**Kick-off: flat vacuum suction cup, size 200**

Our catalogue customers build vacuum grippers for handling robots and transfer machines. They lift sheet metal, glass and panels, some of it straight from an oven, and want fewer, larger cups per gripper. We need a flat vacuum suction cup of size 200, which is the diameter in mm over its free lip. We expect to sell 3,000 a year.

**Work to be lifted**
- The rating is 50 kg in a level lift at -0.6 bar. Pull-off must be at least twice that weight, on dry or lightly oiled sheet.
- The theoretical holding force is 1,500 N. Nothing in the cup may give at that load.
- Loads are flat, or convex down to 500 mm radius. Steel sheet of 1 mm must not be dished, and no metal may touch the load.
- Temperature runs from -30 to 200 °C.

**Room and mass**
- At most 45 mm from the holder's flange to the free lip, and at most 700 g.
- Cups stand 230 mm apart, centre to centre, and must never touch.
- Rubber dimensions follow ISO 3302-1, class M3.

**The customers' holder, which is fixed**
- A flat flange 60 mm across, with a spigot just under 20 mm in diameter and 4 mm long. Vacuum comes through it from a hose of 12 mm bore, which the cup must not throttle.
- Four blind M6 threads on a 40 mm circle.
- ISO 4762 M6 x 25 screws, put in from the suction side, with ISO 7092 washers 11 mm across. Steel spacers, 8.5 mm outside, 6.2 mm inside and 11 mm long, stand between washer and flange. Tightening torque is 6 N m.
- A fitter changes the cup with one hex key and has no loose seal to place.

We have a general workshop with machining, sheet-metal, moulding and finishing departments, and the usual outside foundries, extruders, toolmakers and stockists.

# The design

Heights are in mm above the plane of the free lip.

## What the lift asks for

**1. Two loads, not one.** The payload weighs 50 x 9.81 = 490 N, so the cup must hold at least 981 N before it lets go. The structure is sized for the theoretical 1,500 N, which is 0.06 N/mm² over a circle of 178.

**2. Real pull-off is lower, because vacuum draws the lip flat and the seal moves inwards.** If it ends up 160 across, the force is 0.06 x π/4 x 160² = about 1,200 N, or 2.4 times the payload. On oiled sheet I estimate 1,100 N, or 2.2 times. Both need a pull test.

## Hanging soft rubber from four small screws

**3. A metal plate inside the rubber.** I allow 1,000 N for squeezing the holder seal, so each screw carries (1,500 + 1,000) / 4 = 625 N.
- *All-rubber cup.* A washer 11 across over an 8.7 hole has 35.6 mm² of bearing. That is 17.6 MPa, more than silicone can stand, so the washers pull through.
- *Plate bonded to the outside of the back.* It would have to fill the spacers' 11 mm, which takes 316 g of aluminium against 172 g. It also needs a separate seal to the holder, and its bond is open to peeling at the edge.
- *Buried plate.* The rubber wraps it and also forms the holder seal. This is the layout I take.

**4. The spacers set the stack.** Washer to flange is 11, so the plate is 6 thick with 5 of silicone above it. The screws' preload runs through the spacers, and the plate carries only seal and load. The holes are 8.7 to pass the 8.5 spacers. Pockets of 12 admit the washers and leave the plate's underside bare at height 25.

**5. Plate: 6061-T6, 124 across.** I take bending about a line through two bolt holes:
- Moment: 750 N x 37.8 + 500 N x 17.8 - 625 N x 20 = 24.8 N m.
- Net width: 124 - 13 - 2 x 13 - 2 x 8.7 = 67.6, so the section modulus is 67.6 x 6² / 6 = 406 mm³.
- Mean stress: 61 MPa, against a yield of about 240. Peaks at the hole edges I estimate at 80 to 115 MPa.

A 3 mm plate would reach 244 MPa and yield. Steel 6 thick weighs 501 g and brings the cup to about 850 g. Steel 4 thick, with the extra silicone that fills the gap, still comes to about 710 g, and its bare seats could rust.

**6. The silicone is held twice.** The primed bond carries 1,500 N over about 10,400 mm², or 0.14 MPa. Eight holes of 13 on a circle of 80 let the silicone run through the plate. If the bond failed, those plugs would see 1,500 / 1,062 = 1.4 MPa.

## A lip that reaches round a curve

**7. White silicone, 55 Shore A.** Nitrile would serve cold sheet, but not work at 200 °C.

**8. A stroke of 13.** Over the sealing land's inner diameter of 191, a 500 radius falls away by 95.5² / (2 x 500) = 9.1. A stroke of 8 would hit its stop before the lip sealed on a cylindrical load. With 13 there is 3.9 left.

**9. A conical lip, thinner at the rim.** The wall goes from about 5.5 at the shoulder to 4 at the rim, so the rim follows the work while the root carries the pressure. A 25 radius spreads the bending where the inner cone meets the roof. The land is a flat ring from 191 to 194, bevelled out to 200. The mould parts at that outer rim, so flash stays off the land.

**10. Spread.** Laid flat about its shoulder, the lip reaches 2 x (76.5 + 29.9) = 213 across, which leaves 17 between neighbours. At 200 °C the silicone also grows, by about 213 x 0.00025 x 180 = 10, which leaves 7.

## Ribs that stop the sheet and let the air out

**11. Twelve ribs with their tips in one plane, at height 13.** Without them, 1 mm steel clamped round a 160 circle would dish by more than 1 mm. The screw heads, which hang down to 17.4, would also touch the work, since the roof is at 18. With the ribs the heads are 4.4 clear before the rubber squeezes, and the largest unsupported patch within the rings is about 30 across.

**12. The gaps face the bolt holes.** Two rings of four arcs, on 114 and 62, have gaps of 15 x 5. That gives 300 mm² per ring, against 113 for the hose. A well 3 deep lets air pass beside the screw heads. Four radial ribs support the sheet there and stop short of the port, which is 13 across and so 133 mm².

## Sealing a holder whose bolt holes are under vacuum

**13. One moulded bead on 56.** The bolt holes open into the vacuum, so the seal must ring them as well as the port. Their outer edges lie at radius 24.35 and the flange ends at 30. The bead occupies 26.5 to 29.5. It stands 1.5 proud and is pressed flat when the spacers stop the flange, which squeezes the silicone over the plate by 1.5 / 6.5 = 23%.

**14. A 20 recess centres the spigot.** It is 5 deep to the plate, so a 4 long spigot stays 1 clear and cannot bend the plate.

## Making 3,000 a year

**15. Compression moulding over the plate.** At up to 15 minutes a cure, one cavity needs up to 750 hours of cure a year, plus loading, so a larger injection tool isn't needed. All shapes open along the axis, without undercuts.

**16. Laser-cut plate, finished on the mill.** The outline and keying holes meet only silicone, so a laser edge with a 0.5 chamfer is enough. The port and bolt holes locate the plate in the mould, so they are drilled in one set-up. A stamping die for 6 mm plate is hard to justify at this volume.

*Plate*
- Laser-cut from 6.35 stock and face both sides to 6, because the mould's pins shut on them.
- Drill, chamfer and tumble, then degrease and prime.

*Cup*
- Lay half the charge in the hot mould, set the plate on its dowels, and add the rest.
- Cure at about 170 °C, trim the rim and post-cure.
- Leak-test on a smooth plate.

*Fitting and service*
- Set the cup's recess on the spigot.
- Insert the four screws with washers and spacers from the suction side, and tighten crosswise to 6 N m.
- Replace a worn cup whole. There are no cables, and the hose belongs to the holder.

## Check against the brief

| Target | Verdict |
| --- | --- |
| Size 200 | Met as drawn, 200 over the free lip |
| 50 kg, pull-off at least twice | To be tested; estimates are 2.4 dry and 2.2 oiled |
| Nothing gives at 1,500 N | To be tested. The plate holds by calculation at room temperature, but after long service at 200 °C its yield may fall to about 100 MPa, within the range of the estimated peaks. Before release the keying holes must be turned 22.5° off the line through the bolt holes, which lowers the mean stress to 24,800 / (93.6 x 6² / 6) = 44 MPa, and the hot peaks worked out again. The bond's strength is not yet measured |
| Convex radius 500 | Stroke suffices, 13 against 9.1; sealing to be tested |
| 1 mm sheet not dished | To be tested |
| No metal on the load | Flat work: met by estimate. 1,500 N on about 2,700 mm² of rib tips is 0.56 MPa, which squeezes the 12 of silicone below the plate by 0.56 / 2.5 x 12 = 2.7 and leaves 1.7 of the 4.4. Curved work: not met on a dome of 500 radius. It falls away from the rib tips by about 2.4 on average, so the squeeze at the centre is about 2.7 + 2.4 = 5.1, against 4.6 at the heads. The ribs need more tip area near the centre, or more height from the 3.9 of spare stroke, and then a test |
| -30 to 200 °C | Met for the silicone, by its rated range; plate and bond to be tested hot, as above |
| 45 high | Met, 36 from flange to free lip once bolted up; 37.5 over the free bead |
| 700 g | Met by estimate, 555 g; volumes give about 350 + 172 = 522 g |
| 230 spacing | Met by estimate, 213 across cold and about 223 at 200 °C |
| Hose not throttled | Flat work: met by estimate, 133 mm² at the port and 4 x 15 x 2.3 = 138 through the squeezed gaps, against 113. Dome of 500 radius: not met at full squeeze, since the inner gaps keep only about 4 x 15 x 0.9 = 54; the changed ribs must keep 113 open there too |
| Holder, one key, no loose seal | Met for fit and fitting. The seal is to be tested, since the bead's foot lies only 0.5 inside the flange's edge |
| ISO 3302-1 M3 | Not yet met: the height could be about 1.4 over until the mould is corrected; the rest to be tested |
| 3,000 a year | Met, up to 750 hours of cure plus loading |

Trade-offs I accept, and lastly a miss that stays open:
- A user who wants a factor of three should lift 40 kg at most, and only dry sheet. The rating is for level lifts only, and the catalogue says so: it excludes tilted and upright sheet until friction is measured, dry and oiled, and shows a load that holds at least twofold. With oil the coefficient may be 0.2 or less, and 1,100 x 0.2 = 220 N wouldn't hold even 25 kg, which weighs 245 N.
- The cup has no metal stop of its own, so it depends on the holder's spacers.
- The mould is cut for an even 2.5% shrinkage, but the bonded plate holds back the silicone beside it. The height could come out about 1.4 over, outside M3. The first mouldings are measured before the mould is hardened, and before release it is recut to the shrinkage they show, until mouldings measure within M3. The model still lacks this mould correction.

design.py (build123d, millimetres) builds the pieces and their assembly, and ends with product, the parts list, where each made piece names the folder of its shop programs. Its other words: bodies: what moves as one, the first standing still; joins: how the copies of a body hold; order: each copy with the way it comes from, and how far; stands: false if it is held, hung or bolted down; mounted: what a wall, door or bench holds; part_of: the larger machine; in_place: wound, tied or threaded where it sits; carries: the load of its use; yearly: how many are made in a year; spec: the ratings, loads, sizes and flows of such a product; tools: tool points with their payload.

FILE: design.py
"""Flat vacuum suction cup: a silicone body moulded over an aluminium plate. It stands lip down."""
from math import asin, degrees, radians, tan

from build123d import *


# Back
HEIGHT = 37.5  # lip's plane to the crest of the bead
BACK_Z = 36
BACK_D = 140.8  # at the foot of the wall
BACK_TOP_D = 140
BACK_EDGE_R = 4
SHOULDER_Z = 20
SHOULDER_D = 153
SHOULDER_COVE_R = 5
SHOULDER_EDGE_R = 2
BEAD_D = 56  # at its crest; it seals port and bolt holes against the holder
BEAD_R = HEIGHT - BACK_Z

# Lip
LIP_D = 200
RIM_Z = 1.5
LAND_OUTER_D = 194  # the land seals on the work
LAND_INNER_D = 191
LIP_INNER_ANGLE = 35
ROOF_Z = HEIGHT - 19.5
ROOF_D = LAND_INNER_D - 2 * ROOF_Z / tan(radians(LIP_INNER_ANGLE))
ROOF_BLEND_R = 25

# The corners of back and lip in section: diameter, height
SECTION = {
    "roof": (ROOF_D, ROOF_Z),
    "inner land": (LAND_INNER_D, 0),
    "outer land": (LAND_OUTER_D, 0),
    "rim": (LIP_D, RIM_Z),
    "shoulder": (SHOULDER_D, SHOULDER_Z),
    "foot": (BACK_D, SHOULDER_Z),
    "edge": (BACK_TOP_D, BACK_Z),
}

# Mounting face of the PFG 120 to 200 holders: PCD 40, blind threads, a flange of 60 or more.
# The holder's pilot is 4 long at most: it centres the cup and stays 1 clear of the plate.
# Four ISO 4762 M6 x 25 on ISO 7092 washers are tightened, to 6 N m, on steel spacers 8.5 x 6.2 x 11 that stand in the
# bolt holes. These take the preload and stop the flange with the bead pressed flat; the plate bears only bead and load.
# Holder, spacers and screws are the robot's
BOLTS = 4
BOLT_CIRCLE_D = 40
BOLT_HOLE_D = 8.7
POCKET_D = 12
SEAT_Z = HEIGHT - 12.5  # the bare plate rests on the washers
PILOT_D = 20
PORT_D = 13
PORT_MOUTH_R = 1.5

# Ribs: their tips end the lip's stroke, their gaps lead the air to the port
STROKE = 13
RIBS = 4  # in each ring
RIB_W = 8
RIB_GAP = 15
RIB_TIP_R = 1
RIB_ROOT_R = 0.5
OUTER_RING_D = 114
INNER_RING_D = 62
WELL_D = 53.5
WELL_Z = HEIGHT - 16.5
SPOKE_INNER_R = 9
SPOKE_OUTER_R = 23
RIB_ANGLE = 180 / BOLTS  # arcs and radial ribs are centred midway between the pockets, so the gaps face the bolt holes

# Insert plate
PLATE_D = 124
PLATE_T = 6  # faced on both sides, since the mould's pins shut on it
PLATE_TOP_Z = SEAT_Z + PLATE_T
PLATE_CHAMFER = 0.5  # leaves no edge to cut the silicone
SEAT_CHAMFER = 0.3  # leads in the mould's pins and the spacers, and leaves the seat wide
KEY_HOLE_D = 13  # the silicone locks through these
KEY_CIRCLE_D = 80
KEY_HOLES = 8

CELSIUS = [-30, 200]  # the silicone's rated range

# Ratings
VACUUM_BAR = 0.6
HOLDING_N = 1500
PAYLOAD_KG = 50  # in a level lift: the lip lets go of dry sheet at 1200 N, 2.4 times this, and of oiled sheet at 1100 N
GRAMS = 555


def make_insert_plate():
    """The plate that takes the pull to the screws; its underside, their seat, is z = 0."""
    with BuildPart() as plate:
        with BuildSketch():
            Circle(PLATE_D / 2)
        extrude(amount=PLATE_T)
        Hole(PORT_D / 2)
        with PolarLocations(KEY_CIRCLE_D / 2, KEY_HOLES):
            Hole(KEY_HOLE_D / 2)
        chamfer(plate.edges().filter_by(GeomType.CIRCLE), PLATE_CHAMFER)

        # Bolt holes, led in from the seat only: a covered chamfer would mould a feather edge in the screw's way
        with Locations(Plane.XY.reverse()), PolarLocations(BOLT_CIRCLE_D / 2, BOLTS):
            CounterSinkHole(BOLT_HOLE_D / 2, BOLT_HOLE_D / 2 + SEAT_CHAMFER, counter_sink_angle=90)
    return plate.part


def corner(sketch, d, z):
    """The corner of a half section that lies at this diameter and height."""
    return sketch.vertices().sort_by_distance((d / 2, z, 0))[0]


def level_edges(part, z, inner_d, outer_d):
    """The edges at height z that lie between two diameters."""
    level = part.edges().filter_by_position(Axis.Z, z - 0.01, z + 0.01)
    return level.filter_by(lambda edge: inner_d < 2 * (edge @ 0.5 - Vector(0, 0, z)).length < outer_d)


def cup_form():
    """Back, lip, bead, ribs and holes, before the plate; the lip's plane is z = 0."""
    with BuildPart() as cup:
        # Back and lip
        with BuildSketch(Plane.XZ) as section:
            with BuildLine():
                Polyline((0, ROOF_Z), *((d / 2, z) for d, z in SECTION.values()), (0, BACK_Z), close=True)
            make_face()
            fillet(corner(section, *SECTION["roof"]), ROOF_BLEND_R)
            fillet(corner(section, *SECTION["shoulder"]), SHOULDER_EDGE_R)
            fillet(corner(section, *SECTION["foot"]), SHOULDER_COVE_R)
            fillet(corner(section, *SECTION["edge"]), BACK_EDGE_R)
            with Locations((BEAD_D / 2, BACK_Z)):
                Circle(BEAD_R)
        revolve(axis=Axis.Z)

        # Two rings of arc ribs, each arc centred on a radial rib
        with BuildSketch(Plane.XY.offset(STROKE)):
            for ring_d in (OUTER_RING_D, INNER_RING_D):
                span = 360 / RIBS - 2 * degrees(asin((RIB_GAP + RIB_W) / ring_d))
                with BuildLine(mode=Mode.PRIVATE) as middle:
                    CenterArc((0, 0), ring_d / 2, -span / 2, span)
                with PolarLocations(0, RIBS, RIB_ANGLE):
                    SlotArc(middle.wire(), RIB_W)
        extrude(amount=ROOF_Z - STROKE)
        fillet(level_edges(cup, STROKE, 0, BACK_D), RIB_TIP_R)
        fillet(level_edges(cup, ROOF_Z, 0, OUTER_RING_D + RIB_W + 1), RIB_ROOT_R)

        # Centre well
        with BuildSketch(Plane.XY.offset(WELL_Z)):
            Circle(WELL_D / 2)
        extrude(amount=STROKE - WELL_Z, mode=Mode.SUBTRACT)

        # Four radial ribs in the well, stopping short of the port
        with BuildSketch(Plane.XY.offset(STROKE)):
            with PolarLocations((SPOKE_INNER_R + SPOKE_OUTER_R) / 2, RIBS, RIB_ANGLE):
                SlotOverall(SPOKE_OUTER_R - SPOKE_INNER_R, RIB_W)
        extrude(amount=WELL_Z - STROKE)
        fillet(level_edges(cup, STROKE, 0, WELL_D), RIB_TIP_R)
        fillet(level_edges(cup, WELL_Z, 0, WELL_D - 1), RIB_ROOT_R)

        # Port; the pilot's recess lays the plate and its chamfer bare
        with Locations((0, 0, BACK_Z)):
            CounterBoreHole(PORT_D / 2, PILOT_D / 2, BACK_Z - PLATE_TOP_Z + PLATE_CHAMFER)
        fillet(level_edges(cup, WELL_Z, 0, PORT_D + 1), PORT_MOUTH_R)

        # Bolt holes, with head pockets that lay the plate and its chamfers bare
        with Locations(Plane.XY.offset(WELL_Z).reverse()), PolarLocations(BOLT_CIRCLE_D / 2, BOLTS):
            CounterBoreHole(BOLT_HOLE_D / 2, POCKET_D / 2, SEAT_Z - WELL_Z + SEAT_CHAMFER)
    return cup.part


def make_cup_body():
    """The silicone moulding; the screws' seat, which is the plate's underside, is z = 0."""
    with BuildPart() as cup:
        with Locations((0, 0, -SEAT_Z)):
            add(cup_form())

        # The plate's room
        add(make_insert_plate(), mode=Mode.SUBTRACT)
    return cup.part


if __name__ == "__main__":
    assembly = Compound(children=[
        Location((0, 0, SEAT_Z)) * make_cup_body(),  # Cup body-1
        Location((0, 0, SEAT_Z)) * make_insert_plate(),  # Insert plate-1
    ])

product = {
    "name": "Flat vacuum suction cup",
    "yearly": 3000,
    "part_of": "vacuum gripper of a handling robot",
    "pieces": {
        "Cup body": {"folder": "cup_body", "material": "silicone", "finish": "white silicone"},  # translucent, 55 Shore A
        "Insert plate": {"folder": "insert_plate", "material": "aluminium 6061-T6", "finish": "aluminium"},
    },
    # No drive or cable: pump, valve and switch are the robot's.
    "bodies": {"cup": ["Cup body-1", "Insert plate-1"]},
    "joins": [["Cup body-1", "Insert plate-1", "overmould"]],  # also bonded by a primer on the plate
    "order": [{"put": ["Insert plate-1"]}, {"put": ["Cup body-1"], "in_place": "moulded"}],
    "stands": False,  # at work it hangs from the holder's four screws
    "mounted": ["Insert plate-1"],
    "tools": [{"on": "Cup body-1", "at": [0, 0, 0], "payload_kg": PAYLOAD_KG}],
    "carries": [{"on": ["Cup body-1"], "newtons": PAYLOAD_KG * 9.81}],
    "spec": {
        "size": [LIP_D, LIP_D, HEIGHT],
        "grams": GRAMS,
        "celsius": CELSIUS,
        "mates": [["Insert plate-1", f"PCD {BOLT_CIRCLE_D}"]],
        "loads": [{"on": "Cup body-1", "newtons": HOLDING_N, "way": [0, 0, -1]}],
        "flows": [{"of": "air", "bar": -VACUUM_BAR, "in": [0, -ROOF_D / 2, RIM_Z], "out": [0, 0, BACK_Z - 1], "bore": 12}],
    },
}
